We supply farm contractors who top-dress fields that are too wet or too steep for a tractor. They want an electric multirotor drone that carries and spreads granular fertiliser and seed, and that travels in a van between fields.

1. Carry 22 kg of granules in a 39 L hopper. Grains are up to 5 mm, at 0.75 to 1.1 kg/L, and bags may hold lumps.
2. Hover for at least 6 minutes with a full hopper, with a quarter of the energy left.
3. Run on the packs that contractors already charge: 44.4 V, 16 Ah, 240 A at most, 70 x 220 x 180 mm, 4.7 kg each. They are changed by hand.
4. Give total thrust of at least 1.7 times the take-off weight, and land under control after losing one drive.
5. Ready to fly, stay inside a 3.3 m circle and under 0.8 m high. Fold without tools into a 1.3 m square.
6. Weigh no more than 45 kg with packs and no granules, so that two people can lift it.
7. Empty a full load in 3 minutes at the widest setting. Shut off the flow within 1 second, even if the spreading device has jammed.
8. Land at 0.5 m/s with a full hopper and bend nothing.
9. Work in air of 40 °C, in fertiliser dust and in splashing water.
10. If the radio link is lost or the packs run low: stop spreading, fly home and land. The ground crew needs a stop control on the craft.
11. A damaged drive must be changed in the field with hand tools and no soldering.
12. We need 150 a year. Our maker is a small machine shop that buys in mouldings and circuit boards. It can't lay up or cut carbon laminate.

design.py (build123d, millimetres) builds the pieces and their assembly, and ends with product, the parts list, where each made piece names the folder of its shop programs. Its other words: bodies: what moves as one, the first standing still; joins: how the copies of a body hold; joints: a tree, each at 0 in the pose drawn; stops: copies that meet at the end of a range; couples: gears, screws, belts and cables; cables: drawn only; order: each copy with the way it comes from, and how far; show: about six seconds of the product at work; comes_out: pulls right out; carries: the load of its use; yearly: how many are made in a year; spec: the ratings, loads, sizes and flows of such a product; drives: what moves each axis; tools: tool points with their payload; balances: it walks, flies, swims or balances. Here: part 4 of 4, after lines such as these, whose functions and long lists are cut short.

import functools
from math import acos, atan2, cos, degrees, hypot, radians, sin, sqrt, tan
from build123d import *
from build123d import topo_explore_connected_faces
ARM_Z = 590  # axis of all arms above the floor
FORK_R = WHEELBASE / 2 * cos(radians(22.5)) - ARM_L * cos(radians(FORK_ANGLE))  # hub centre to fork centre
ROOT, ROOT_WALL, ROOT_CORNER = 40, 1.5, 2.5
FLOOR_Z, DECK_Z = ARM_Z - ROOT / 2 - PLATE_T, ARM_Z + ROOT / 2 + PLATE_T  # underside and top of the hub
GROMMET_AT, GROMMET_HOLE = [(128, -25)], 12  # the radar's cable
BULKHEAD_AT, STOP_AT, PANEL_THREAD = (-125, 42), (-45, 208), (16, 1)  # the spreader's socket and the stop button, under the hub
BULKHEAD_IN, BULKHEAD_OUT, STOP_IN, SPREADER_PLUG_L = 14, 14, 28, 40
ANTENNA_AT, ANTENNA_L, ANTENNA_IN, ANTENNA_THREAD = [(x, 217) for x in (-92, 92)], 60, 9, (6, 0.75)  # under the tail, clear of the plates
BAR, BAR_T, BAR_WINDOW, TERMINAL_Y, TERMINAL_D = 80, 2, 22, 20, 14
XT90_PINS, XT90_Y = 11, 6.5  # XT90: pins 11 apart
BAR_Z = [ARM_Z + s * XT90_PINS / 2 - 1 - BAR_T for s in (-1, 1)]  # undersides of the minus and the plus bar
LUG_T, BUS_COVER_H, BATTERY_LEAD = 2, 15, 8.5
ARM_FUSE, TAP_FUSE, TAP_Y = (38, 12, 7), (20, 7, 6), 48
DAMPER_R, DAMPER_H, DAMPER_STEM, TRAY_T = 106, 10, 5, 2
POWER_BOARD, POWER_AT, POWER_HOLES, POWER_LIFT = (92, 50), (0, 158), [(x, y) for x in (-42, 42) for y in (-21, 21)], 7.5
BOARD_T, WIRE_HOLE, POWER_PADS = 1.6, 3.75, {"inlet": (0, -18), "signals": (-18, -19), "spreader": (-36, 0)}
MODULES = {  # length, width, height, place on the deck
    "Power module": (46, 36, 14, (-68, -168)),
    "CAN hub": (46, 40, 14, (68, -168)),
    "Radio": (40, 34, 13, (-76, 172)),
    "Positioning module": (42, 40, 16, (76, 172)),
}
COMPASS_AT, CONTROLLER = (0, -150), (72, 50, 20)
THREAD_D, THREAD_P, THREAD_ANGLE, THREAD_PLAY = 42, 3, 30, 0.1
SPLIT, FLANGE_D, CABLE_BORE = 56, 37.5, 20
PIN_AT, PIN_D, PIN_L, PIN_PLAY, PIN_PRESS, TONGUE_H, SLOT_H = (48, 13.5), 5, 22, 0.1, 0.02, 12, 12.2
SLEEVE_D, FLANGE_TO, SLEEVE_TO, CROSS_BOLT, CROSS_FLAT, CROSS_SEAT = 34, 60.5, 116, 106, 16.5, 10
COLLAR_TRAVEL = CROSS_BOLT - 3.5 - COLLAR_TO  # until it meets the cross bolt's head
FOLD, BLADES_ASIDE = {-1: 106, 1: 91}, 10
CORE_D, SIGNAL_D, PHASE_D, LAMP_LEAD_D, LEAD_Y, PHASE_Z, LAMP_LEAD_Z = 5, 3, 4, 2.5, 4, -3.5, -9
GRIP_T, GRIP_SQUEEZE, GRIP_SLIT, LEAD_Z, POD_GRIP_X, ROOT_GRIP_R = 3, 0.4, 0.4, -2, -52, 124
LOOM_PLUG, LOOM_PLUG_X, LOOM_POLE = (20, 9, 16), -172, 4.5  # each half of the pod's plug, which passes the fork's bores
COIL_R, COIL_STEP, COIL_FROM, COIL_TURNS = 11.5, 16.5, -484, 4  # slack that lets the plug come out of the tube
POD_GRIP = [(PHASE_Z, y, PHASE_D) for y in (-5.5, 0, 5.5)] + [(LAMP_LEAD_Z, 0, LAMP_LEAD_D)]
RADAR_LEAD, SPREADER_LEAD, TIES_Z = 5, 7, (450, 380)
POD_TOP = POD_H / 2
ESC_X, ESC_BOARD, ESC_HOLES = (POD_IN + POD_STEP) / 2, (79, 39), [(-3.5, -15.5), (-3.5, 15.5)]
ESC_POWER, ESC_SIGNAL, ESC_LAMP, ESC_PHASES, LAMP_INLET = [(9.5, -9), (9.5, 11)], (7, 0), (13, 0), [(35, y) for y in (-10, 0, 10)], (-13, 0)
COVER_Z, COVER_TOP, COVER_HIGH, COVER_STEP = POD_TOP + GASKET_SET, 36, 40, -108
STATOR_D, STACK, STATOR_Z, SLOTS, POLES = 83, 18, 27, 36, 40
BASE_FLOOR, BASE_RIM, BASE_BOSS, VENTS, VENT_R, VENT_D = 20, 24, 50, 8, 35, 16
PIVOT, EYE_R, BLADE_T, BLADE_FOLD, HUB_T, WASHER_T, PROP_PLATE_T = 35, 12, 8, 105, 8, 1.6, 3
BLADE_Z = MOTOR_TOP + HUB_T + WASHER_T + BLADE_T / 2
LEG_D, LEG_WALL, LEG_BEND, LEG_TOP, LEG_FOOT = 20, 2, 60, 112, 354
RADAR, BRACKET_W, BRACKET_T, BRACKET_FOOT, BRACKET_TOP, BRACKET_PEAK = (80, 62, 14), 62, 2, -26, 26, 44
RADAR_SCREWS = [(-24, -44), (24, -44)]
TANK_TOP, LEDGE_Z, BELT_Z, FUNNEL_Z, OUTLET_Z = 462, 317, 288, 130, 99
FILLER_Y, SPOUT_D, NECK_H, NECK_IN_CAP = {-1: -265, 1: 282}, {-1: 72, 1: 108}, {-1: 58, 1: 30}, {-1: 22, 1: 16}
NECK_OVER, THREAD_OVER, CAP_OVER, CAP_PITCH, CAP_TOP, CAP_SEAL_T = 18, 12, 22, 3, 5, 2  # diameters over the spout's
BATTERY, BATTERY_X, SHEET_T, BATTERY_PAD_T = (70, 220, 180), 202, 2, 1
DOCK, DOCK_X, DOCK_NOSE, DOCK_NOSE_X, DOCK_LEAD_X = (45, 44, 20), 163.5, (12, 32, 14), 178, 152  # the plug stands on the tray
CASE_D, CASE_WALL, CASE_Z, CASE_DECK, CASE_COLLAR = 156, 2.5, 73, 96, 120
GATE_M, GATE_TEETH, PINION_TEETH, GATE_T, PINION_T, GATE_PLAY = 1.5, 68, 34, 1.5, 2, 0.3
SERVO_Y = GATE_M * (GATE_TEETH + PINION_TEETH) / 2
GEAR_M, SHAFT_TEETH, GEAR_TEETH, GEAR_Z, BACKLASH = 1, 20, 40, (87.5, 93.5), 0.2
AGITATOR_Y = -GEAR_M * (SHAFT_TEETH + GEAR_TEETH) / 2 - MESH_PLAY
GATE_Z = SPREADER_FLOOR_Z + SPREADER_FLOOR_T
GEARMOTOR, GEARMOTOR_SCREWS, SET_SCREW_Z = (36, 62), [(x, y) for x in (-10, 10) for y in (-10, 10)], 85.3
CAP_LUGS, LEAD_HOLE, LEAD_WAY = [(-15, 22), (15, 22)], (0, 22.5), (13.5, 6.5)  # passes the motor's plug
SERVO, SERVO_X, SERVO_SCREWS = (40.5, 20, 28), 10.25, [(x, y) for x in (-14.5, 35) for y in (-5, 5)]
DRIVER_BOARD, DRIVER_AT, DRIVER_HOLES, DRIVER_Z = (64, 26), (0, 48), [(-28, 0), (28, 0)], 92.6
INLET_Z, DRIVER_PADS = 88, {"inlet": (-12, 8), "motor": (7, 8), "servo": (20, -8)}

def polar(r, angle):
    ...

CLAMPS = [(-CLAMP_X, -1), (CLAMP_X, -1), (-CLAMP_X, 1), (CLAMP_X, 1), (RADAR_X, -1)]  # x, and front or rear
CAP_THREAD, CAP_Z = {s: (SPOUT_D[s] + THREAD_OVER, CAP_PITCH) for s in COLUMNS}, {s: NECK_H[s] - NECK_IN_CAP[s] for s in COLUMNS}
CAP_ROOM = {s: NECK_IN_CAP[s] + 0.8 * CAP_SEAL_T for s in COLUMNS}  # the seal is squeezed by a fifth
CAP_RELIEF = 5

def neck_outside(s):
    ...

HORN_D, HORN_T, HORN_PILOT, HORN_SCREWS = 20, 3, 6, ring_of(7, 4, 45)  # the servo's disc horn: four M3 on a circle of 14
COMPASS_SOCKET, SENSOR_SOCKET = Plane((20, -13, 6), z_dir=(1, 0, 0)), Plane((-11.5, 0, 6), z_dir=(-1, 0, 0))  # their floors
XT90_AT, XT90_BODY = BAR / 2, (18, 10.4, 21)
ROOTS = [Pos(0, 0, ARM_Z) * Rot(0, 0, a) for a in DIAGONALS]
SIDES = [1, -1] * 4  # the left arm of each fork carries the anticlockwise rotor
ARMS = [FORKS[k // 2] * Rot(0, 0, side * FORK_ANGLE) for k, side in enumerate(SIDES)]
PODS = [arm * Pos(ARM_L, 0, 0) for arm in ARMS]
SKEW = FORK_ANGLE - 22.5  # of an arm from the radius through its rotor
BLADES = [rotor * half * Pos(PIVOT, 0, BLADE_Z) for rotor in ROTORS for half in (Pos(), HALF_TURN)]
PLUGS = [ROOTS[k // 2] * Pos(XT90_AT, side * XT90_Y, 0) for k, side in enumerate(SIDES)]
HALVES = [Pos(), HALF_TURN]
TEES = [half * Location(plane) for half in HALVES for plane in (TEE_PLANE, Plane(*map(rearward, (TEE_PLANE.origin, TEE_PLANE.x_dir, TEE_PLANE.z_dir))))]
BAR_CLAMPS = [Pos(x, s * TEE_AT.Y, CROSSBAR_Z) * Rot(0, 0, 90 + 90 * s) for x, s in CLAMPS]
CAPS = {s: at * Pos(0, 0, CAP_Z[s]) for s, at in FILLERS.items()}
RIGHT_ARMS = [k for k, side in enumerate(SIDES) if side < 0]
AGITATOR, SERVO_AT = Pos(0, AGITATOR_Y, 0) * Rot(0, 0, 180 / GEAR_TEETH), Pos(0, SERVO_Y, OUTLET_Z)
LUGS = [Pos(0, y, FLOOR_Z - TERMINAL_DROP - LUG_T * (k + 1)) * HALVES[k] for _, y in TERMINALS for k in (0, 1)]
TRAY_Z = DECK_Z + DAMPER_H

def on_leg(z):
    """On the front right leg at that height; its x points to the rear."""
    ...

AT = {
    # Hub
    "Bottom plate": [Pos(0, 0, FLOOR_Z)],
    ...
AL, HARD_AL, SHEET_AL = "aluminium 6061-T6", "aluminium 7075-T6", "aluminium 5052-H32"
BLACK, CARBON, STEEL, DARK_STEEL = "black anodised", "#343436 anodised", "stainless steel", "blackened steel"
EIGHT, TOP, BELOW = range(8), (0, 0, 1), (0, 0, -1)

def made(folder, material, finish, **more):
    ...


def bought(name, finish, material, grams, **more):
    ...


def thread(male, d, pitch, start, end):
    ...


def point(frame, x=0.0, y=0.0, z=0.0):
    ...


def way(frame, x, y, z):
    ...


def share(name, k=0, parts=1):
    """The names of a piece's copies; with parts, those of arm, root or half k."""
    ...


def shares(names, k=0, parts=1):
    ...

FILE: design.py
def blade(k, n):
    return f"{'Left' if SIDES[k] > 0 else 'Right'} blade-{k // 2 * 2 + n + 1}"


def pairs(a, b, how):
    """Joins each copy of a with its share of b."""
    return [[first, second, how] for k, first in enumerate(share(a)) for second in share(b, k, len(AT[a]))]


def put(names, source=None, travel=40, **more):
    step = {"put": [names] if isinstance(names, str) else names, **more}
    return {**step, "from": list(source), "travel": travel} if source else step


def along_own_axis(name, travel, k=0, parts=1):
    """Each copy comes in along its own z."""
    each = len(AT[name]) // parts
    return [put(copy, way(place, 0, 0, 1), travel) for copy, place in zip(share(name, k, parts), AT[name][k * each:])]


def group(name, steps, source=None, travel=40):
    return [{"group": name, "steps": steps}, put("@" + name, source, travel)]


ARM_PIECES = ["Arm socket", "Arm tube", "Cable grip", "Loom socket", "Pod plug", "Pod grip", "Cross bolt", "Cross nut", "Pod", "Pinch screw", "Clocking screw", "Stow peg", "ESC gasket", "ESC board", "ESC screw", "Heat pad",
              "ESC cover", "Cover screw", "Lamp board", "Lamp cup", "Lamp lens", "Lamp screw", "Motor base", "Motor screw", "Stator", "Motor bearing outer", "Preload spring"]
ROTOR_PIECES = ["Motor bearing inner", "Bearing spacer", "Bell", "Flux ring", "Magnet ring", "Motor shaft", "Thrust washer", "Shaft screw",
                "Propeller hub", "Hub screw", "Propeller plate", "Lower blade washer", "Upper blade washer", "Blade shim", "Wave washer", "Blade sleeve", "Blade bolt"]
BODIES = {
    "frame": ["Bottom plate-1"],
    **{f"arm {k + 1}": shares(ARM_PIECES, k, 8) + [f"Arm clip-{k // 2 + 1}"] * (k in RIGHT_ARMS) for k in EIGHT},
    **{f"collar {k + 1}": shares(["Lock collar", "Collar ring"], k, 8) for k in EIGHT},
    **{f"rotor {k + 1}": shares(ROTOR_PIECES, k, 8) for k in EIGHT},
    **{f"blade {k + 1}{'ab'[n]}": [blade(k, n)] for k in EIGHT for n in (0, 1)},
    "disc": shares(["Gear motor shaft", "Coupling", "Disc shaft", "Disc bearing inner", "Seal sleeve", "Hub washer", "Disc", "Disc washer", "Disc nut"]),
    "agitator": shares(["Agitator shaft", "Agitator gear", "Gear set screw", "Agitator clip", "Paddle", "Paddle screw"]),
    "servo": shares(["Servo output", "Gate pinion", "Pinion screw"]),
    "gate": ["Gate-1"],
    "cap": ["Filler cap-1", "Cap seal-1"],
    "rear cap": ["Rear cap-1", "Rear cap seal-1"],
}
UNSCREWED = round(COLLAR_TRAVEL / THREAD_P * 360)


def next_root(k):
    """The root toward which arm k folds."""
    return (k // 2 + SIDES[k]) % 4


def clip_of(k):
    return f"{'Root' if k in RIGHT_ARMS else 'Arm'} clip-{next_root(k) + 1}"


def stowed(k):
    """Collar run back, and the blades side by side along the arm, turned a little away from the arm that it meets."""
    return {f"lock {k + 1}": UNSCREWED, f"rotor {k + 1}": SKEW + BLADES_ASIDE * SIDES[k], f"blade {k + 1}a": 90, f"blade {k + 1}b": -90}


def before_fold(k):
    first = 2 * next_root(k) + 1
    return stowed(k) if k in RIGHT_ARMS else {**stowed(first), f"fold {first + 1}": FOLD[-1], **stowed(k)}


def arm_joints(k):
    n, arm, side = k + 1, ARMS[k], SIDES[k]
    return [
        {"name": f"fold {n}", "type": "hinge", "on": "frame", "moves": f"arm {n}", "at": point(arm, PIN_AT[0], side * PIN_AT[1]), "axis": [0, 0, side], "range": [0, FOLD[side]], "after": before_fold(k)},
        {"name": f"lock {n}", "type": "screw", "on": f"arm {n}", "moves": f"collar {n}", "at": point(arm, SPLIT), "axis": way(arm, 1, 0, 0), "pitch": THREAD_P, "range": [0, UNSCREWED],
         "holds_by": [f"Collar ring-{n}", f"Arm socket-{n}"]},
        {"name": f"rotor {n}", "type": "hinge", "on": f"arm {n}", "moves": f"rotor {n}", "at": point(PODS[k], 0, 0, STATOR_Z), "axis": [0, 0, side]},
        *[{"name": f"blade {n}{'ab'[b]}", "type": "hinge", "on": f"rotor {n}", "moves": f"blade {n}{'ab'[b]}", "at": point(BLADES[2 * k + b]), "axis": [0, 0, 1],
           "range": [-BLADE_FOLD, BLADE_FOLD], "holds_by": [f"Upper blade washer-{2 * k + b + 1}", blade(k, b)]} for b in (0, 1)],
    ]


def root_steps(k):
    """Waxed pins through the bolt holes hold the spacers until the glue has set."""
    of, inward = lambda name: share(name, k, 4), way(ROOTS[k], -1, 0, 0)
    return [put(of("Root arm")), put(of("Root spacer"), inward, 135), put(of("Root clip"), inward, 310), put(of("Notch seal"), inward, 175), put(of("Fork"), way(ROOTS[k], 1, 0, 0), 60), put(of("Upper fork screw"), TOP, 15), put(of("Lower fork screw"), BELOW, 15),
            put(of("Root grip"), inward, 15)]


def pod_steps(k):
    of = lambda name: share(name, k, 8)
    low, high = zip(of("Motor bearing outer"), of("Motor bearing inner"))
    rotor = [put(of("Bell")), put(of("Motor shaft"), TOP), put(of("Flux ring"), BELOW, 15), put(of("Magnet ring"), BELOW, 30)]
    motor = [put(of("Motor base")), put(list(low), BELOW, 20), put(of("Bearing spacer"), TOP, 25), put(of("Preload spring"), TOP, 15), put(list(high), TOP, 15), put(of("Stator"), TOP, 30),
             *group(f"rotor {k + 1}", rotor, TOP), put(of("Thrust washer"), BELOW, 10), put(of("Shaft screw"), BELOW, 15)]
    return [put(of("Pod")), *along_own_axis("Stow peg", 12, k, 8), put(of("Pod grip"), path=[way(PODS[k], -25, 0, 0), [0, 0, 40]]), *group(f"motor {k + 1}", motor, TOP, 20), put(of("Motor screw"), BELOW, 45),
            put(of("ESC gasket"), TOP, 10), put(of("ESC board"), TOP, 10), put(of("ESC screw"), TOP, 15),
            *group(f"cover {k + 1}", [put(of("ESC cover")), put(of("Heat pad"), BELOW, 15)], TOP, 15), put(of("Cover screw"), TOP, 30),
            put(of("Lamp board"), BELOW, 10), *group(f"lamp {k + 1}", [put(of("Lamp cup")), put(of("Lamp lens"), TOP, 15)], BELOW, 10), put(of("Lamp screw"), BELOW, 20)]


def arm_steps(k):
    """The loom is drawn in from the hub, its small socket first, before the cross bolt goes in."""
    of, out = lambda name: share(name, k, 8), way(ARMS[k], 1, 0, 0)
    collar = [put(of("Lock collar")), put(of("Collar ring"), in_place="opened")]
    plug = [put(of("Pod plug")), put(of("Cable grip"), out, 20), put(of("Loom socket"), way(ARMS[k], -1, 0, 0), 15)]
    return [put(of("Arm socket"), out, 20), put(of("Hinge pin"), TOP, 35), {"group": f"collar {k + 1}", "steps": collar}, put(f"@collar {k + 1}", out, 90, lead=THREAD_P, at=point(ARMS[k])), put(of("Arm tube"), out, 60), *[put(f"Arm clip-{k // 2 + 1}", out, 400)] * (k in RIGHT_ARMS),
            put(of("Cross bolt"), TOP, 45), put(of("Cross nut"), BELOW, 15), *group(f"plug {k + 1}", plug, out, 100),
            *group(f"pod {k + 1}", pod_steps(k), out, 60), *along_own_axis("Clocking screw", 15, k, 8), put(of("Pinch screw"), BELOW, 30)]


def propeller_steps(k):
    of = lambda name: share(name, k, 8)
    hub = [put(of("Propeller hub")), put(of("Blade sleeve"), TOP, 15), put(of("Lower blade washer"), TOP, 15), put([blade(k, 0), blade(k, 1)], TOP, 20), put(of("Upper blade washer"), TOP, 10),
           put(of("Blade shim"), TOP, 10), put(of("Wave washer"), TOP, 10), put(of("Propeller plate"), TOP, 10), put(of("Blade bolt"), TOP, 25)]
    return [*group(f"propeller {k + 1}", hub, TOP, 15), put(of("Hub screw"), TOP, 30)]


def leg_steps(k):
    steps = [put(share("Leg frame", k, 2))]
    for n in (2 * k, 2 * k + 1):
        up = way(TEES[n], 0, 0, 1)
        steps += [put(f"Leg tee-{n + 1}", up, 340), *along_own_axis("Tee bolt", 40, n, 4), *along_own_axis("Tee nut", 12, n, 4),
                  put(f"Leg socket-{n + 1}", up, 55), *along_own_axis("Socket bolt", 40, n, 4), *along_own_axis("Socket nut", 12, n, 4)]
    return steps


CLAMP_COPIES = shares(["Hopper clamp", "Bar clamp"])


def crossbar_steps(k):
    clamps = [n for n, (_, s) in enumerate(CLAMPS) if s == 2 * k - 1]
    return [put(f"Crossbar-{k + 1}"), *[put(CLAMP_COPIES[n], (CLAMPS[n][0] / abs(CLAMPS[n][0]), 0, 0), 120) for n in clamps]]


HOPPER_STEPS = [
    put("Hopper-1"), *along_own_axis("Rivet nut", 20), put(["Filler neck-1", "Rear neck-1"], TOP, 20), put(["Screen-1", "Rear screen-1"], TOP, 55),
    *group("cap", [put("Filler cap-1"), put("Cap seal-1", BELOW, 30)], TOP, 30), *group("rear cap", [put("Rear cap-1"), put("Rear cap seal-1", BELOW, 30)], TOP, 30),
    put(shares(["Battery tray", "Rack"]), TOP, 60), put(share("Tray screw"), TOP, 15), put(share("Battery pad"), TOP, 100), put(share("Battery plug"), TOP, 40), put(share("Plug screw"), TOP, 25),
    *[step for k in (0, 1) for step in group(f"crossbar {k + 1}", crossbar_steps(k), (0, 2 * k - 1, 0), 70)],
    *group("radar", [put("Radar bracket-1"), put("Radar-1", BELOW, 10), put(share("Radar screw"), TOP, 15)], (0, -1, 0), 20),
    *along_own_axis("Hopper bolt", 45), *along_own_axis("Clamp screw", 25),
    *[step for k, s in enumerate((1, -1)) for step in ({"group": f"leg {k + 1}", "steps": leg_steps(k)}, put(f"@leg {k + 1}", path=[[s * 28, 0, 0], [0, 0, 100], [s * 150, 0, 0]]))],
    *along_own_axis("Branch bolt", 35), *along_own_axis("Branch nut", 10),
]
# The bars stand in a jig on the bench while the sockets and fuses are soldered on, each joint in the open; then they are lacquered
BUS_STEPS = [put(share("Busbar")), *[put(share("Arm power socket", k, 4), way(ROOTS[k], 1, 0, 0), 20) for k in range(4)], put(share("Tap fuse"), TOP, 10)]
HUB_STEPS = [
    put("Bottom plate-1"), put(share("Clinch nut"), TOP, 10), put(shares(["Hub grommet", "Root dowel"]), TOP, 10), put("Rim seal-1", BELOW, 10),
    put(shares(["Stop button", "Spreader socket", "Antenna"]), BELOW, 35), put(shares(["Panel nut", "Antenna nut"]), TOP, 30),
    *group("carrier", [put("Carrier-1"), put(["Minus terminal-1", "Plus terminal-1"], TOP, 10), put("Current sensor-1", TOP, 30), put(share("Cable lug")[::2], BELOW, 15), put(share("Cable lug")[1::2], BELOW, 15),
                       put(share("Lug screw"), BELOW, 20)], BELOW),
    put("Bus cover-1", BELOW, 20), put(share("Carrier screw"), BELOW, 30),
    *group("bus", BUS_STEPS, TOP), put(share("Busbar screw"), TOP, 30),
    *[put(share(name, k, 4), way(ROOTS[k], 1, 0, 0), 20) for k in range(4) for name in ("Arm power plug", "Arm fuse")],
    put(shares(["Hub post", "Hub standoff"]), TOP, 10), put(share("Lower post screw"), BELOW, 15),
    *[step for k in range(4) for step in group(f"root {k + 1}", root_steps(k), TOP, 45)],
    *group("deck", [put("Top plate-1"), put(share("Board pillar"), BELOW, 15), put("Edge trim-1", in_place="wound")], TOP, 20), put(share("Upper post screw"), TOP, 15),
    put(share("Root bolt"), TOP, 70), put(share("Root nut"), BELOW, 15), *along_own_axis("Canopy washer", 10),
]
DECK_STEPS = [
    put(shares(["Damper", "Compass", *MODULES]), TOP, 10), put(["Controller tray-1", "Power board-1"], TOP, 10), put(["Flight controller-1", *share("Power board screw")], TOP, 10),
]
SPREADER_STEPS = [
    put("Spreader case-1"), *along_own_axis("Inlet grommet", 10), put("Agitator bush-1", BELOW, 55), put("Agitator seal-1", TOP, 10),
    put(["Gear motor-1", "Gear motor shaft-1"], TOP, 50), put(share("Gear motor screw"), BELOW, 35), put("Motor cap-1", TOP, 70), put(share("Cap screw"), BELOW, 35),
    put(["Servo-1", "Servo output-1"], TOP), put(share("Servo screw"), TOP, 30), put("Servo cover-1", TOP, 25), put(share("Servo cover screw"), TOP, 30),
    put("Driver board-1", BELOW, 25), put(share("Driver screw"), BELOW, 30),
    *group("agitator", [put("Agitator shaft-1"), put("Agitator gear-1", BELOW, 15), *along_own_axis("Gear set screw", 10)], BELOW, 115),
    put("Agitator washer-1", TOP, 65), put("Agitator clip-1", way(AGITATOR, -1, 0, 0), 12), put("Paddle-1", TOP, 10), put("Paddle screw-1", TOP, 25),
    *group("partition", [put("Partition-1"), put("Wiper-1", BELOW, 10)], BELOW, 15), put("Gate pinion-1", BELOW, 20), put(share("Pinion screw"), BELOW, 20),
    *group("floor", [put("Bearing boss-1"), put(["Disc bearing outer-1", "Disc bearing inner-1"], BELOW, 15), put("Seal sleeve-2", TOP, 15),
                     put(["Disc bearing outer-2", "Disc bearing inner-2"], TOP, 10), put("Lip seal-1", BELOW, 10),
                     put("Spreader floor-1", TOP, 15), put(share("Boss screw"), BELOW, 15), put("Disc shaft-1", TOP, 45), put("Coupling-1", TOP, 15), put("Gate-1", TOP, 25),
                     put("Seal sleeve-1", BELOW, 25)], BELOW, 25),
    put(share("Floor screw"), BELOW, 20),
    put("Hub washer-1", BELOW, 25), put("Disc-1", BELOW, 25), put("Disc washer-1", BELOW, 15), put("Disc nut-1", BELOW, 15),
]


def cable(d, colour, corners, arm=None):
    """Straights between corners, with bends of 3.1 diameters; arm: its body and the number of the first corner that it carries."""
    corners = [Vector(p) for p in corners]
    ways = [(b - a).normalized() for a, b in zip(corners, corners[1:])]
    stations = [(0, corners[0], ways[0])]
    for k, (before, after) in enumerate(zip(ways, ways[1:]), 1):
        reach = 3.1 * d * tan(radians(before.get_angle(after) / 2))
        stations += [(k, corners[k] - before * reach, before), (k, corners[k] + after * reach, after)]
    stations.append((len(ways), corners[-1], ways[-1]))
    return {"d": d, "finish": f"{colour} rubber", "through": [[arm[0] if arm and k >= arm[1] else "frame", [round(v, 2) for v in at], [round(v, 4) for v in to]] for k, at, to in stations]}


def within(frame, corners):
    return [point(frame, *p) for p in corners]


def arm_cables(k):
    """A loom of two cores and a signal lead, with a wave of slack for the fold and a coil for the pod's plug; its braided sleeve isn't drawn."""
    root, arm, pod, side, body = ROOTS[k // 2], ARMS[k], PODS[k], SIDES[k], f"arm {k + 1}"
    cables = []

    def to_pod(loom_d, d, colour, pole, start, pad):
        z, pin, x, y = pole * XT90_PINS / 2, pole * LOOM_POLE, ESC_X + pad[0], pad[1]
        slack = [(r, LEAD_Y * side, z + rise) for r, rise in zip(range(168, 480, 28), (0, *(9, -9) * 5, 0))]
        fixed = start + within(root, [(ROOT_GRIP_R + GRIP_T + 1, XT90_Y * side, z), *slack, (FORK_R - 1.5, LEAD_Y * side, z)])
        coil = [(COIL_FROM + n * COIL_STEP, *polar(COIL_R, 90 - side * (90 - 120 * pole - 90 * n))) for n in range(4 * COIL_TURNS + 1)]
        carried = within(arm, [(SPLIT + 18, LEAD_Y * side, z), (CROSS_BOLT - 8, 6 * side, z), (CROSS_BOLT + 14, 6 * side, z)])
        carried += within(pod, [*coil, (LOOM_PLUG_X - LOOM_PLUG[0] - 10, 0, pin), (LOOM_PLUG_X - LOOM_PLUG[0], 0, pin)])
        tail = [(LOOM_PLUG_X + LOOM_PLUG[0], 0, pin), (-140, 0, pin), (-115, 0.8 * y, LEAD_Z), (x, 0.8 * y, LEAD_Z), (x, y, COVER_Z)]
        cables.extend([cable(loom_d, colour, fixed + carried, (body, len(fixed))), cable(d, colour, within(pod, tail), (body, 0))])

    for colour, pole, pad in (("black", -1, ESC_POWER[0]), ("red", 1, ESC_POWER[1])):
        to_pod(CORE_D, PHASE_D, colour, pole, [point(PLUGS[k], XT90_BODY[0] + 16 + ARM_FUSE[0] * (pole > 0), 0, pole * XT90_PINS / 2)], pad)
    down = Vector(point(root, 80, 15 * side))
    sx, sy, outer = down.X / abs(down.X), down.Y / abs(down.Y), abs(down.X) < abs(down.Y)
    y, z = sy * (15 if outer else 5), SOCKET_Z
    start = [(sx * (CONTROLLER[0] / 2 - 2), y, z), (sx * (50 if outer else 62), y, z), (down.X, down.Y, z), *within(root, [(80, 15 * side, 0), (98, 15 * side, 0), (ROOT_GRIP_R - 6, XT90_Y * side, 0)])]
    to_pod(SIGNAL_D, SIGNAL_D, "grey", 0, start, ESC_SIGNAL)
    for (x, y), (z, lane, d) in zip(ESC_PHASES, POD_GRIP):
        cables.append(cable(d, "black", within(pod, [(ESC_X + x, y, COVER_Z), (ESC_X + x, lane, z), (-VENT_R, lane, z), (-VENT_R, lane, STATOR_Z - 3.5)]), (body, 0)))
    x = ESC_X + ESC_LAMP[0]
    cables.append(cable(LAMP_LEAD_D, "grey", within(pod, [(x, 0, COVER_Z), (x, 0, LAMP_LEAD_Z), (LAMP_INLET[0], 0, LAMP_LEAD_Z), (LAMP_INLET[0], 0, -POD_TOP)]), (body, 0)))
    return cables


def battery_cables(k):
    lugs = [Vector(point(LUGS[2 * n + k], 28, 0, -3)) for n in (0, 1)]
    s = 1 - 2 * k
    return [cable(BATTERY_LEAD, colour, [lug, lug + (s * 47, 0, 0), (s * DOCK_LEAD_X, lug.Y * 0.4, lug.Z), (s * DOCK_LEAD_X, lug.Y * 0.4, TANK_TOP + SHEET_T + DOCK[2] / 2)]) for lug, colour in zip(lugs, ("black", "red"))]


def socket_of(name, dx, dy):
    """The floor of a socket in one side of a module on the deck."""
    length, width, high, (x, y) = MODULES[name]
    return Vector(x + max(2 - length / 2, min(dx, length / 2 - 2)), y + max(2 - width / 2, min(dy, width / 2 - 2)), DECK_Z + high / 2 - 1)


def power_pad(name, dx=0.0, up=0.0):
    x, y = POWER_PADS[name]
    return Vector(POWER_AT[0] + x + dx, POWER_AT[1] + y, DECK_Z + POWER_LIFT + BOARD_T + up)


def to_controller(name, dx, x):
    """From a module's inner side to the flight controller's socket at x."""
    s = 1 if MODULES[name][3][1] > 0 else -1
    start = socket_of(name, dx, -99 * s)
    return cable(3, "grey", [start, start - (0, 14 * s, 0), (x, 90 * s, SOCKET_Z), (x, s * (CONTROLLER[1] / 2 - 2), SOCKET_Z)])


def hub_cables():
    over, tap = DECK_Z + 4, TAP_Y + TAP_FUSE[0]
    cables = []
    for z, tip, colour, s in ((BAR_Z[0] + BAR_T / 2, BAR / sqrt(2) - 3.4, "black", -1), (BAR_Z[1] + BAR_T + TAP_FUSE[2] / 2, tap, "red", 1)):
        module = socket_of("Power module", 99, 5 + 1.5 * s)
        cables += [cable(2.5, colour, [(0, tip, z), (0, tap + 8, z), (15 * s, 84, over), (15 * s, 116, over), (2.5 * s, 122, over + 26), power_pad("inlet", 2.5 * s, 21), power_pad("inlet", 2.5 * s)]),
                   cable(2.5, colour, [(0, -tip, z), (0, -tap - 8, z), (-19 + 2 * s, -82, over), (-35 + 1.5 * s, -118, over), (-35 + 1.5 * s, module.Y - 3 * s, module.Z), module - (0, 3 * s, 0)])]
    sensor, feed, hub, radar = socket_of("Power module", 5, 99), socket_of("Power module", 15, -99), socket_of("CAN hub", -15, -99), socket_of("CAN hub", 15, 99)
    (left, rear), (right, front), (stop_x, stop_y) = BULKHEAD_AT, *GROMMET_AT, STOP_AT
    down_leg = lambda half, d: [point(half * on_leg(z), (LEG_D + d) / 2) for z in (TIES_Z[0] + 30, TIES_Z[1] - 25)]
    ring_end = SENSOR_SOCKET.origin + (0, TERMINAL_Y, FLOOR_Z)
    for x, y in ANTENNA_AT:
        start = socket_of("Radio", x / 18, 99)
        cables.append(cable(1.8, "black", [start, (start.X, y - 14, start.Z), (x, y, start.Z), (x, y, FLOOR_Z + ANTENNA_IN)]))
    return [
        *cables, to_controller("Power module", 15, -15), to_controller("CAN hub", -5, 15), to_controller("Radio", 5, -15), to_controller("Positioning module", -5, 15),
        cable(3, "grey", [ring_end, (-72, TERMINAL_Y, ring_end.Z), (-80, -20, ring_end.Z), (-80, -30, over), (sensor.X, -100, over), (sensor.X, -130, sensor.Z), sensor]),
        cable(3, "grey", [COMPASS_SOCKET.origin + (*COMPASS_AT, DECK_Z), socket_of("CAN hub", -99, 5)]),
        cable(3, "grey", [(-5, CONTROLLER[1] / 2 - 2, SOCKET_Z), (-5, 70, SOCKET_Z), (-10, 110, SOCKET_Z + 12), power_pad("signals", 0, 23), power_pad("signals")]),
        cable(3, "grey", [feed, feed - (0, 14, 0), hub - (0, 12, 0), hub]),
        cable(3, "red", [(stop_x, stop_y - PANEL_THREAD[0] / 2, ARM_Z), (stop_x, 150, ARM_Z), (28, 82, ARM_Z), (28, 82, SOCKET_Z + 8), (5, 55, SOCKET_Z + 8), (5, 40, SOCKET_Z), (5, CONTROLLER[1] / 2 - 2, SOCKET_Z)]),
        cable(RADAR_LEAD, "black", [radar, radar + (0, 14, 0), (radar.X, -116, radar.Z + 14), (80, front, radar.Z + 14), (80, front, ARM_Z + 2), (right, front, ARM_Z + 2), (right, front, 535),
                           *down_leg(HALVES[0], RADAR_LEAD), (RADAR_PORT[0], -208, RADAR_PORT[2]), RADAR_PORT]),
        cable(5, "black", [power_pad("spreader"), power_pad("spreader", 0, 30), (-76, 36, DECK_Z + 40), (-76, 36, ARM_Z + 10), (left, rear, ARM_Z + 10), (left, rear, FLOOR_Z + BULKHEAD_IN)]),
        cable(SPREADER_LEAD, "black", [(left, rear, FLOOR_Z - BULKHEAD_OUT + 8 - SPREADER_PLUG_L), (left, rear, 497),
                           *down_leg(HALVES[1], SPREADER_LEAD), (-213, 130, BELT_Z), (-208, 90, 243), (-135, 20, 133), (-102, 0, INLET_Z), (-CASE_D / 2 + 5, 0, INLET_Z)]),
    ]


def spreader_cables():
    z = DRIVER_Z - BOARD_T
    inlet, motor, servo = (Vector(DRIVER_AT[0] + x, DRIVER_AT[1] - y, z) for x, y in DRIVER_PADS.values())
    top = OUTLET_Z + GEARMOTOR[1]
    return [
        cable(3.5, "grey", [(-CASE_D / 2 + 5, 0, INLET_Z), (-57, 0, INLET_Z), (-45, inlet.Y, INLET_Z - 2), inlet - (0, 0, 1.75)]),
        *[cable(2, colour, [motor + (x, 0, -1), (x, LEAD_HOLE[1], z - 1), (x, LEAD_HOLE[1], top + 2), (x, 8, top + 1)]) for x, colour in ((-1.3, "black"), (1.3, "red"))],
        *[cable(1.4, colour, [servo + (x, 0, -1), (servo.X + x, SERVO_Y - SERVO[1] / 2, z - 1)]) for x, colour in ((-2, "grey"), (0, "red"), (2, "black"))],
    ]


# Rails
#   44.4 V: two 12S packs in parallel, each with its fuse; 190 A in hover, held to 440 A by the Flight controller; Battery plugs, 16 mm2 leads, Busbars. The buttons on the packs switch the craft off; lifting them out isolates it
#   Every branch is fused at the Busbars: an Arm fuse of 80 A for each rotor, a Tap fuse of 10 A each for the Power board and the Power module
#   24 V 5 A: Power board; feeds only the Gear motor
#   6 V 3 A: Power board, from a converter and a fuse of its own; feeds the Servo, which so can shut the gate while the disc is jammed
#   12 V 1 A: Power module; feeds the CAN hub, and through it Radar and Compass
#   5 V 3 A: Power module; feeds Flight controller, Radio, Positioning module and Current sensor
#   12 V 0.6 A and 3.3 V: on each ESC board, for its gate driver, its controller and the lamp
# Motors and sensors; all boards are lacquered
#   Stator 1 to 8, sensorless, no brake: its ESC board, three 4 mm2 leads; to it two 6 mm2 cores from an XT90, a signal lead from the Flight controller, and 4 mm2 tails from the Pod plug
#   Each ESC board holds its motor to 60 A by a shunt, and cuts the power back from 110 C by a thermistor
#   The signal lead's ground meets the ESC board's through 100 ohm, so the motor's current returns by its own core and not through the Flight controller
#   The Flight controller scales the throttle by the voltage, to 4000 rpm: 150 N a rotor, twice what hover at 62 kg takes. By the Current sensor it holds the total to 440 A, which gives all eight together 137 N each
#   Lamp 1 to 8: its ESC board, two-core lead
#   Gear motor, held to 4 A: transistor on the Driver board, two leads; its current goes back to the Flight controller, which shuts the gate on a jam. Servo and its potentiometer: Driver board, three-core lead
#   Both by the eight-core spreader cable, which unplugs under the hub
#   Radar and Compass: CAN hub, a four-core lead each. Current sensor: Power module, three-core lead. Antenna 1 and 2: Radio, a coaxial lead each
# Fail-safe and stop
#   Link lost, or batteries low: the Flight controller shuts the gate, hovers, then flies home and lands, at 0.5 m/s by the Radar. It never stops the rotors in the air by itself
#   Stop button, two-core lead to the Flight controller's safety input: it blocks the signals of all eight rotors and of the disc until it is released. In flight only a guarded switch on the transmitter, held for 2 s, does so
SOCKET_Z = TRAY_Z + TRAY_T + CONTROLLER[2] / 2 - 1
RADAR_PORT = point(BAR_CLAMPS[4], 28, RADAR_SCREWS[0][1] + RADAR[1] / 2, BRACKET_FOOT - RADAR[2] / 2)
CABLES = [*(c for k in EIGHT for c in arm_cables(k)), *battery_cables(0), *battery_cables(1), *hub_cables(), *spreader_cables()]

product = {
    "name": "Eight-rotor agricultural drone with granule spreader",
    "yearly": 150,
    "pieces": {
        "Bottom plate": made("bottom_plate", AL, BLACK),
        "Top plate": made("top_plate", AL, BLACK),
        "Edge trim": bought("edge trim for 2.5 mm sheet, 0.6 m", "black rubber", "rubber EPDM", 8),
        "Rim seal": made("rim_seal", "foam", "black rubber"),
        "Notch seal": made("notch_seal", "foam", "black rubber"),
        "Root arm": made("root_arm", AL, CARBON),
        "Root spacer": made("root_spacer", HARD_AL, BLACK),
        "Root dowel": {"bought": "ISO2338 4x6", "finish": STEEL},
        "Root clip": made("root_clip", "PA12", "black plastic", flexible=True),
        "Root grip": made("root_grip", "rubber EPDM", "black rubber"),
        "Root bolt": {"bought": "ISO4762 M5x55", "finish": "zinc steel"},
        "Root nut": {"bought": "ISO7040 M5", "finish": STEEL},
        "Hip bolt": {"bought": "ISO4762 M5x55", "finish": "zinc steel"},
        "Fork": made("fork", HARD_AL, BLACK),
        "Upper fork screw": {"bought": "ISO7380 M5x8", "finish": STEEL},
        "Lower fork screw": {"bought": "ISO7380 M5x8", "finish": STEEL},
        "Hub post": made("hub_post", AL, "red anodised"),
        "Hub standoff": bought("hexagon spacer M4 x 40, tapped through", "red anodised", "aluminium", 3, threads=[thread(False, 4, 0.7, (0, 0, ROOT), (0, 0, 0))]),
        "Upper post screw": {"bought": "ISO7380 M4x10", "finish": STEEL},
        "Lower post screw": {"bought": "ISO7380 M4x10", "finish": STEEL},
        "Hub grommet": bought("grommet 7 x 12", "black rubber", "rubber EPDM", 1),
        "Stop button": bought("latching stop button 16 mm, normally closed, IP67", "red plastic", "PA6", 15, threads=[thread(True, *PANEL_THREAD, (0, 0, STOP_IN), (0, 0, 0))]),
        "Spreader socket": bought("M12 bulkhead socket, 8 poles, 2 A each, IP67", "nickel", "brass", 16, threads=[thread(True, *PANEL_THREAD, (0, 0, BULKHEAD_IN), (0, 0, 0)), thread(True, 12, 1, (0, 0, -BULKHEAD_OUT), (0, 0, -4))]),
        "Panel nut": bought("panel nut M16 x 1", "nickel", "brass", 3, threads=[thread(False, *PANEL_THREAD, (0, 0, 0), (0, 0, 3))]),
        "Spreader plug": bought("M12 cable plug, 8 poles, 2 A each, IP67", "black plastic", "PA6", 14, threads=[thread(False, 12, 1, (0, 0, 8), (0, 0, 0))]),
        "Antenna": bought("stub antenna 2.4 GHz with lead and plug, IP67", "black rubber", "TPU", 7, threads=[thread(True, *ANTENNA_THREAD, (0, 0, ANTENNA_IN), (0, 0, 0))]),
        "Antenna nut": bought("panel nut M6 x 0.75", "nickel", "brass", 0.5, threads=[thread(False, *ANTENNA_THREAD, (0, 0, 0), (0, 0, 2))]),
        "Canopy": made("canopy", "ASA", "#ff5f1a plastic"),
        "Canopy washer": bought("rubber washer 4 x 12 x 4", "black rubber", "rubber EPDM", 0.5),
        "Head washer": bought("rubber washer 4 x 9 x 1.5", "black rubber", "rubber EPDM", 0.1),
        "Canopy screw": {"bought": "ISO7380 M4x16", "finish": STEEL},
        "Carrier": made("carrier", "ABS V0", "black plastic"),
        "Bus cover": made("bus_cover", "PA12", "black plastic"),
        "Clinch nut": {"bought": "CLINCH M4"},
        "Carrier screw": {"bought": "ISO4762 M4x25", "finish": STEEL},
        "Minus terminal": made("minus_terminal", "brass C360", "brass"),
        "Plus terminal": made("plus_terminal", "brass C360", "brass"),
        "Current sensor": bought("Hall ring current sensor 500 A, 5 V", "blue plastic", "PBT-GF30", 25),
        "Busbar": made("busbar", "copper", "tin"),
        "Busbar screw": {"bought": "ISO7380 M6x10", "finish": STEEL},
        "Cable lug": bought("ring lug 16 mm2, M6", "tin", "copper", 8),
        "Lug screw": {"bought": "ISO7380 M6x12", "finish": STEEL},
        "Arm power socket": bought("XT90 socket 90 A", "yellow plastic", "PA6", 7),
        "Arm power plug": bought("XT90 plug 90 A", "yellow plastic", "PA6", 8),
        "Arm fuse": bought("MIDI strip fuse 80 A, 58 V, in a shrink sleeve", "red plastic", "PA6", 5),
        "Tap fuse": bought("in-line fuse 10 A, 58 V, in a shrink sleeve", "red plastic", "PA6", 2),
        "Battery pad": made("battery_pad", "rubber EPDM", "black rubber"),
        "Battery": bought("lithium polymer battery 12S 44.4 V 16 Ah 15 C in a hard case, IP65, with two-pole socket, on-off button, soft start, protection board, fuse and thermistor", "#2e2e30 plastic", "PC-ABS V0", 4700),
        "Battery plug": bought("two-pole blind-mate battery plug, 150 A, 300 A peak, with gasket", "black plastic", "PA6", 60),
        "Plug screw": {"bought": "ISO7380 M5x20", "finish": STEEL},
        "Battery strap": bought("hook and loop strap 25 mm", "black fabric", "fabric", 15, flexible=True),
        "Damper": bought("silicone damper 14 x 10", "light grey rubber", "silicone", 1.5),
        "Controller tray": made("controller_tray", AL, BLACK),
        "Flight controller": bought("flight controller with inertial unit and barometer, 5 V 3 W", "#404347 paint", "aluminium", 90),
        "Power module": bought("power module 44 V to 5 V 3 A and 12 V 1 A, fused", "black plastic", "ABS", 45),
        "CAN hub": bought("CAN hub 12 V, 12 ports", "black plastic", "ABS", 40),
        "Radio": bought("radio receiver 2.4 GHz with two antenna sockets, 5 V 1 W", "black plastic", "ABS", 25),
        "Positioning module": bought("RTK positioning module with antenna, 5 V 2 W", "black plastic", "ABS", 50),
        "Compass": bought("satellite receiver with compass, CAN, 12 V 0.5 W", "black plastic", "ABS", 45),
        "Board pillar": {"bought": "STANDOFF M3x10"},
        "Power board": made("power_board", "FR4", "green"),
        "Power board screw": {"bought": "ISO7380 M3x6", "finish": STEEL},
        "Hinge pin": bought("hardened stainless dowel pin ISO 8734, 5 m6 x 22", STEEL, "steel", 3),
        "Collar ring": {"bought": "ORING 34x2"},
        "Arm socket": made("arm_socket", HARD_AL, BLACK),
        "Lock collar": made("lock_collar", HARD_AL, BLACK),
        "Arm tube": made("arm_tube", HARD_AL, CARBON),
        "Arm clip": made("arm_clip", "PA12", "black plastic", flexible=True),
        "Cable grip": made("cable_grip", "rubber EPDM", "black rubber"),
        "Loom socket": bought("keyed cable socket, 2 poles 60 A and 3 for signals, IP67", "black plastic", "PA6", 5),
        "Pod plug": bought("keyed cable plug, 2 poles 60 A and 3 for signals, IP67", "black plastic", "PA6", 5),
        "Pod grip": made("pod_grip", "rubber EPDM", "black rubber"),
        "Cross bolt": {"bought": "ISO4762 M4x40", "finish": STEEL},
        "Cross nut": {"bought": "ISO10511 M4", "finish": STEEL},
        "Pod": made("pod", AL, BLACK),
        "Pinch screw": {"bought": "ISO4762 M4x20", "finish": STEEL},
        "Clocking screw": {"bought": "ISO7380 M5x10", "finish": STEEL},
        "Stow peg": made("stow_peg", AL, BLACK),
        "ESC gasket": made("esc_gasket", "silicone", "black rubber"),
        "ESC board": made("esc_board", "FR4", "green"),
        "ESC screw": {"bought": "ISO7380 M3x8", "finish": STEEL},
        "Heat pad": made("heat_pad", "silicone", "light blue rubber"),
        "ESC cover": made("esc_cover", AL, BLACK),
        "Cover screw": {"bought": "ISO4762 M3x16", "finish": STEEL},
        "Lamp board": made("lamp_board", "FR4", "black"),
        "Lamp cup": made("lamp_cup", "ASA", "black plastic"),
        "Lamp lens": made("lamp_lens", "acrylic", "clear"),
        "Lamp screw": {"bought": "ISO4762 M3x8", "finish": STEEL},
        "Motor base": made("motor_base", AL, BLACK),
        "Motor screw": {"bought": "ISO4762 M4x12", "finish": STEEL},
        "Stator": bought("frameless brushless motor 8318, 100 rpm/V, 44 V, 3 kW", "copper", "electrical steel M270-35A", 400),
        "Motor bearing outer": {"bought": "BEARING 6001"},
        "Motor bearing inner": {"bought": "BEARING 6001"},
        "Bearing spacer": made("bearing_spacer", AL, "aluminium"),
        "Preload spring": bought("wave spring for a 28 mm bearing, 1.8 free, 40 N at 0.8", STEEL, "stainless spring steel 301", 0.4),
        "Bell": made("bell", AL, BLACK),
        "Flux ring": made("flux_ring", "mild steel S235", "#262626 paint"),
        "Magnet ring": bought("frameless brushless motor 8318, 100 rpm/V, 44 V, 3 kW", "nickel", "NdFeB", 85),
        "Motor shaft": made("motor_shaft", "stainless steel 303", STEEL),
        "Thrust washer": made("thrust_washer", "stainless steel 303", STEEL),
        "Shaft screw": {"bought": "ISO7380 M5x10", "finish": STEEL},
        "Propeller hub": made("prop_hub", HARD_AL, BLACK),
        "Hub screw": {"bought": "ISO4762 M4x14", "finish": STEEL},
        "Propeller plate": made("prop_plate", HARD_AL, BLACK),
        "Lower blade washer": {"bought": "NYLON M8"},
        "Upper blade washer": {"bought": "NYLON M8"},
        "Blade shim": bought("shim washer 8 x 16, 0.1 to 1 thick", STEEL, "stainless steel 304", 0.6),
        "Wave washer": {"bought": "DIN137 M8", "finish": STEEL},
        "Blade sleeve": made("blade_sleeve", "stainless steel 303", STEEL),
        "Blade bolt": {"bought": "ISO4762 M6x22", "finish": "blackened steel"},
        "Left blade": made("left_blade", "PA6-GF30", "#4a4a4c plastic"),
        "Right blade": made("right_blade", "PA6-GF30", "#4a4a4c plastic"),
        "Leg frame": made("leg_frame", AL, BLACK),
        "Leg socket": made("leg_socket", AL, BLACK),
        "Socket bolt": {"bought": "ISO7380 M4x35", "finish": STEEL},
        "Socket nut": {"bought": "ISO10511 M4", "finish": STEEL},
        "Leg tee": made("leg_tee", "PA12", "black plastic"),
        "Tee bolt": {"bought": "ISO7380 M4x35", "finish": STEEL},
        "Tee nut": {"bought": "ISO10511 M4", "finish": STEEL},
        "Branch bolt": {"bought": "ISO7380 M4x30", "finish": STEEL},
        "Branch nut": {"bought": "ISO10511 M4", "finish": STEEL},
        "Crossbar": made("crossbar", AL, BLACK),
        "Bar clamp": made("bar_clamp", AL, BLACK),
        "Hopper clamp": made("hopper_clamp", AL, BLACK),
        "Clamp screw": {"bought": "ISO7380 M4x20", "finish": DARK_STEEL},
        "Hopper bolt": {"bought": "ISO7380 M5x45", "finish": DARK_STEEL},
        "Radar bracket": made("radar_bracket", SHEET_AL, BLACK),
        "Radar": bought("ground radar 24 GHz, 12 V 2 W, IP67", "#2a2a2a plastic", "PC", 95, threads=[thread(False, 3, 0.5, (x, y, 0), (x, y, -8)) for x, y in RADAR_SCREWS]),
        "Radar screw": {"bought": "ISO7380 M3x8", "finish": STEEL},
        "Radar cable tie": bought("cable tie 4.6 x 160", "black plastic", "PA6", 0.6, flexible=True),
        "Spreader cable tie": bought("cable tie 4.6 x 160", "black plastic", "PA6", 0.6, flexible=True),
        "Hopper": made("tank", "HDPE", "#d9d9d9 plastic"),
        "Rivet nut": bought("closed knurled rivet nut M5, countersunk, grip 2.5 to 4.5", STEEL, "stainless steel 304", 3, set=True, threads=[thread(False, 5, 0.8, (0, 0, -6), (0, 0, -15.5))]),
        "Filler neck": made("filler_neck", "HDPE", "#303030 plastic", threads=[thread(True, *CAP_THREAD[-1], (0, 0, NECK_H[-1]), (0, 0, neck_outside(-1)[2][1]))]),
        "Screen": made("screen", "stainless steel 304", STEEL),
        "Filler cap": made("filler_cap", "ABS", "black plastic", threads=[thread(False, *CAP_THREAD[-1], (0, 0, 0), (0, 0, CAP_ROOM[-1] - CAP_RELIEF))]),
        "Cap seal": made("cap_seal", "rubber EPDM", "black rubber"),
        "Rear neck": made("rear_neck", "HDPE", "#303030 plastic", threads=[thread(True, *CAP_THREAD[1], (0, 0, NECK_H[1]), (0, 0, neck_outside(1)[2][1]))]),
        "Rear screen": made("rear_screen", "stainless steel 304", STEEL),
        "Rear cap": made("rear_cap", "ABS", "black plastic", threads=[thread(False, *CAP_THREAD[1], (0, 0, 0), (0, 0, CAP_ROOM[1] - CAP_RELIEF))]),
        "Rear cap seal": made("rear_cap_seal", "rubber EPDM", "black rubber"),
        "Battery tray": made("battery_tray", SHEET_AL, BLACK),
        "Rack": made("rack", SHEET_AL, BLACK),
        "Tray screw": {"bought": "ISO7380 M5x16", "finish": STEEL},
        "Spreader case": made("spreader_case", "PA12", "#222222 plastic"),
        "Collar bolt": {"bought": "ISO4762 M4x25", "finish": STEEL},
        "Collar nut": {"bought": "ISO10511 M4", "finish": STEEL},
        "Outlet screw": {"bought": "TAPPING 2.9x13", "finish": STEEL},
        "Inlet grommet": bought("grommet 7 x 9", "black rubber", "rubber EPDM", 1),
        "Gear motor": bought("planetary gear motor 36 mm, 24 V 60 W, 1300 rpm", STEEL, "steel", 260, threads=[thread(False, 3, 0.5, (x, y, 0), (x, y, 7)) for x, y in GEARMOTOR_SCREWS]),
        "Gear motor shaft": bought("planetary gear motor 36 mm, 24 V 60 W, 1300 rpm", STEEL, "steel", 4),
        "Gear motor screw": {"bought": "ISO7380 M3x8", "finish": STEEL},
        "Motor cap": made("motor_cap", "PA12", "#222222 plastic"),
        "Cap screw": {"bought": "TAPPING 2.9x9.5", "finish": STEEL},
        "Servo": bought("waterproof low-profile servo 6 V, 1.4 N m, 180 degrees, with potentiometer and disc horn", "black plastic", "PA6", 50),
        "Servo output": bought("waterproof low-profile servo 6 V, 1.4 N m, 180 degrees, with potentiometer and disc horn", "aluminium", "aluminium", 4, threads=[thread(False, 3, 0.5, (x, y, 0), (x, y, HORN_T)) for x, y in HORN_SCREWS]),
        "Servo screw": {"bought": "TAPPING 2.9x9.5", "finish": STEEL},
        "Servo cover": made("servo_cover", "PA12", "#222222 plastic"),
        "Servo cover screw": {"bought": "TAPPING 2.9x9.5", "finish": STEEL},
        "Gate pinion": made("gate_pinion", AL, "aluminium"),
        "Pinion screw": {"bought": "ISO7380 M3x6", "finish": STEEL},
        "Gate": made("gate", "stainless steel 304", STEEL),
        "Wiper": made("wiper", "rubber EPDM", "black rubber"),
        "Partition": made("partition", "ABS", "black plastic"),
        "Driver board": made("driver_board", "FR4", "green"),
        "Driver screw": {"bought": "TAPPING 2.9x9.5", "finish": STEEL},
        "Agitator bush": made("agitator_bush", "acetal (POM)", "white plastic"),
        "Agitator seal": bought("lip seal 6 x 10 x 4", "black rubber", "rubber NBR", 0.4),
        "Agitator washer": {"bought": "NYLON M6"},
        "Agitator shaft": made("agitator_shaft", "stainless steel 303", STEEL),
        "Agitator gear": made("agitator_gear", "acetal (POM)", "white plastic"),
        "Gear set screw": {"bought": "ISO4026 M3x8", "finish": STEEL},
        "Agitator clip": {"bought": "DIN6799 5", "finish": STEEL},
        "Paddle": made("paddle", "stainless steel 304", STEEL),
        "Paddle screw": {"bought": "ISO7380 M3x8", "finish": STEEL},
        "Spreader floor": made("spreader_floor", AL, BLACK),
        "Floor screw": {"bought": "TAPPING 2.9x13", "finish": STEEL},

        "Bearing boss": made("bearing_boss", AL, BLACK),
        "Boss screw": {"bought": "ISO7380 M3x6", "finish": STEEL},
        "Disc bearing outer": {"bought": "BEARING 688"},
        "Disc bearing inner": {"bought": "BEARING 688"},
        "Lip seal": bought("lip seal 10 x 16 x 4", "black rubber", "rubber NBR", 1),
        "Seal sleeve": made("seal_sleeve", "stainless steel 303", STEEL),
        "Disc shaft": made("disc_shaft", "stainless steel 303", STEEL),
        "Coupling": made("coupling", "PA12", "black plastic"),
        "Disc": made("disc", "PA12", "black plastic"),
        "Hub washer": {"bought": "ISO7089 M8", "finish": STEEL},
        "Disc washer": {"bought": "ISO7089 M6", "finish": STEEL},
        "Disc nut": {"bought": "ISO7040 M6", "finish": STEEL},
    },
    "bodies": BODIES,
    # Every metal thread without a lock nut, but for the collars', is set with thread locker; only those that turn are listed
    "joins": [
        *pairs("Root arm", "Fork", "glue"), *pairs("Root arm", "Root spacer", "glue"), *pairs("Fork", "Hinge pin", "press"), *pairs("Arm socket", "Arm tube", "glue"), *pairs("Pod", "Arm tube", "clamp"),
        *pairs("Root arm", "Root grip", "press"), *pairs("Arm tube", "Cable grip", "press"), *pairs("Pod", "Pod grip", "press"), *pairs("Lamp cup", "Lamp lens", "glue"),
        *pairs("Cable grip", "Pod plug", "press"), *pairs("Pod plug", "Loom socket", "press"), *pairs("Pod", "Stow peg", "press"), *pairs("Bottom plate", "Root dowel", "press"),
        *pairs("Root arm", "Root clip", "glue"), *[[f"Arm tube-{k + 1}", f"Arm clip-{k // 2 + 1}", "glue"] for k in RIGHT_ARMS], *pairs("Root arm", "Notch seal", "glue"), *pairs("Top plate", "Edge trim", "glue"),
        *pairs("Motor base", "Stator", "glue"), *pairs("Motor base", "Motor bearing outer", "glue")[::2], *pairs("Motor shaft", "Motor bearing inner", "press"),
        *pairs("Bell", "Motor shaft", "press"), *pairs("Bell", "Flux ring", "glue"), *pairs("Flux ring", "Magnet ring", "glue"),
        *pairs("Motor shaft", "Shaft screw", "glue"), *pairs("Propeller hub", "Blade bolt", "glue"),  # thread locker
        *pairs("ESC cover", "Heat pad", "glue"), *pairs("Bottom plate", "Rim seal", "glue"), *pairs("Hub post", "Canopy washer", "glue"),  # self-adhesive
        *pairs("Battery tray", "Battery pad", "glue"), *pairs("Filler cap", "Cap seal", "glue"), *pairs("Rear cap", "Rear cap seal", "glue"), *pairs("Partition", "Wiper", "glue"),  # self-adhesive
        *pairs("Bottom plate", "Hub grommet", "snap"), *pairs("Bottom plate", "Clinch nut", "press"), *pairs("Top plate", "Board pillar", "press"),
        *[["Carrier-1", f"{name}-1", "glue"] for name in ("Current sensor", "Minus terminal", "Plus terminal")],
        *[[bar, socket, "solder"] for bar in share("Busbar") for socket in share("Arm power socket")], *pairs("Arm power plug", "Arm fuse", "solder"), *[["Busbar-2", copy, "solder"] for copy in share("Tap fuse")],
        *pairs("Arm power socket", "Arm power plug", "press"), *pairs("Battery", "Battery plug", "press"),  # held by their sprung contacts, and pulled by hand
        *pairs("Top plate", "Damper", "snap"), *pairs("Controller tray", "Damper", "snap"),
        *pairs("Controller tray", "Flight controller", "glue"), *[["Top plate-1", f"{name}-1", "glue"] for name in ("Compass", *MODULES)],  # on foam tape, which isn't drawn
        *pairs("Battery", "Battery strap", "tie"), *pairs("Battery tray", "Battery strap", "tie"),  # drawn tight and shut by hook and loop
        *[[f"Leg frame-{k + 1}", tie, "tie"] for k, name in enumerate(("Radar cable tie", "Spreader cable tie")) for tie in share(name)],
        *[[f"Crossbar-{1 if s < 0 else 2}", copy, "clamp"] for copy, (_, s) in zip(CLAMP_COPIES, CLAMPS)],
        *pairs("Hopper", "Rivet nut", "crimp"), *pairs("Hopper", "Filler neck", "weld"), *pairs("Hopper", "Rear neck", "weld"), *pairs("Hopper", "Screen", "rests"), *pairs("Hopper", "Rear screen", "rests"),
        *pairs("Hopper", "Spreader case", "clamp"), *pairs("Spreader case", "Inlet grommet", "snap"), *pairs("Spreader case", "Agitator bush", "press"), *pairs("Spreader case", "Agitator seal", "press"),
        *pairs("Spreader case", "Motor cap", "glue"), *pairs("Spreader case", "Partition", "glue"),  # a bead of silicone seals each
        ["Bearing boss-1", "Disc bearing outer-2", "glue"], *pairs("Disc shaft", "Disc bearing inner", "press"), *pairs("Bearing boss", "Lip seal", "press"),
    ],
    "joints": [
        *[joint for k in EIGHT for joint in arm_joints(k)],
        {"name": "disc", "type": "hinge", "on": "frame", "moves": "disc", "at": [0, 0, GATE_Z], "axis": [0, 0, 1]},
        {"name": "agitator", "type": "hinge", "on": "frame", "moves": "agitator", "at": [0, AGITATOR_Y, OUTLET_Z], "axis": [0, 0, 1]},
        {"name": "gate servo", "type": "hinge", "on": "frame", "moves": "servo", "at": [0, SERVO_Y, GATE_Z], "axis": [0, 0, 1], "range": [0, 180]},
        {"name": "gate", "type": "hinge", "on": "frame", "moves": "gate", "at": [0, 0, GATE_Z], "axis": [0, 0, 1]},
        *[{"name": name, "type": "screw", "on": "frame", "moves": name, "at": point(CAPS[s]), "axis": [0, 0, 1], "pitch": CAP_PITCH, "range": [0, (NECK_IN_CAP[s] + 0.5) / CAP_PITCH * 360], "comes_out": True}
          for name, s in (("cap", -1), ("rear cap", 1))],
    ],
    "stops": [
        *[{"joint": f"fold {k + 1}", "at": 0, "between": [f"Arm socket-{k + 1}", f"Fork-{k // 2 + 1}"]} for k in EIGHT],
        *[{"joint": f"fold {k + 1}", "at": FOLD[SIDES[k]], "between": [f"Stow peg-{k + 1}", clip_of(k)]} for k in EIGHT],
        *[{"joint": f"lock {k + 1}", "at": at, "between": [f"Lock collar-{k + 1}", other]} for k in EIGHT for at, other in ((0, f"Arm socket-{k + 1}"), (UNSCREWED, f"Cross bolt-{k + 1}"))],
        *[{"joint": f"blade {k + 1}{'ab'[n]}", "at": at, "between": [blade(k, n), f"Propeller hub-{k + 1}"]} for k in EIGHT for n in (0, 1) for at in (-BLADE_FOLD, BLADE_FOLD)],
    ],
    "couples": [
        {"follows": "agitator", "drive": "disc", "ratio": -SHAFT_TEETH / GEAR_TEETH, "between": ["Agitator gear-1", "Disc shaft-1"]},
        {"follows": "gate", "drive": "gate servo", "ratio": -PINION_TEETH / GATE_TEETH, "between": ["Gate-1", "Gate pinion-1"]},
    ],
    "drives": [
        *[{"joint": f"rotor {k + 1}", "by": [f"Stator-{k + 1}", f"Magnet ring-{k + 1}"], "rated": 3, "peak": 5.7, "speed": 24000} for k in EIGHT],  # 0.095 N m an ampere
        {"joint": "disc", "by": ["Gear motor-1", "Gear motor shaft-1"], "rated": 0.2, "peak": 0.4, "speed": 7800},  # the Driver board limits the peak
        {"joint": "gate servo", "by": ["Servo-1", "Servo output-1"], "rated": 0.5, "peak": 1.4, "speed": 360},
    ],
    "tools": [{"on": "Hopper-1", "at": [0, 0, LEDGE_Z], "payload_kg": 22}],
    "balances": True,
    "carries": [{"on": ["Hopper-1"], "newtons": 216}],
    "cables": CABLES,
    "order": [
        *HOPPER_STEPS, *group("hub", HUB_STEPS, TOP), put(share("Hip bolt"), TOP, 65), *DECK_STEPS,
        *[step for k in EIGHT for step in arm_steps(k)],
        *group("spreader", SPREADER_STEPS, BELOW, 100), *along_own_axis("Outlet screw", 20), *along_own_axis("Collar bolt", 30), *along_own_axis("Collar nut", 12),
        put("Spreader plug-1", BELOW, 15), put(shares(["Radar cable tie", "Spreader cable tie"]), in_place="tied"),
        put("Canopy-1", TOP, 110), *along_own_axis("Head washer", 10), *along_own_axis("Canopy screw", 20),
        put(share("Battery"), TOP, 200), put(share("Battery strap"), in_place="threaded"),
        *[step for k in EIGHT for step in propeller_steps(k)],
    ],
    "show": [
        {"move": {**stowed(7), **stowed(4)}, "seconds": 0.6}, {"move": {"fold 8": FOLD[-1]}, "seconds": 0.5}, {"move": {"fold 5": FOLD[1]}, "seconds": 0.5},
        {"move": {"fold 5": 0}, "seconds": 0.5}, {"move": {"fold 8": 0}, "seconds": 0.5}, {"move": dict.fromkeys({**stowed(7), **stowed(4)}, 0), "seconds": 0.6},
        {"light": True, "seconds": 0.3},
        {"move": {**{f"rotor {k + 1}": 720 for k in EIGHT}, "disc": 360, "gate servo": 180}, "seconds": 1.5},
        {"move": {**{f"rotor {k + 1}": 2520 for k in EIGHT}, "disc": 1440}, "seconds": 2.5, "steady": True},
    ],
    "spec": {"grams": 35000, "volts": 44.4, "watts": 8400,
             "loads": [{"on": "Propeller hub-1", "newtons": 150, "way": TOP, "at": point(PODS[0], 0, 0, BLADE_Z)}, {"joint": "gate servo", "newton_metres": 1.4},
                       {"on": "Battery-1", "newtons": 90, "way": (1, 0, 0), "at": [BATTERY_X, 0, TANK_TOP + BATTERY[2] / 2]}]},
}
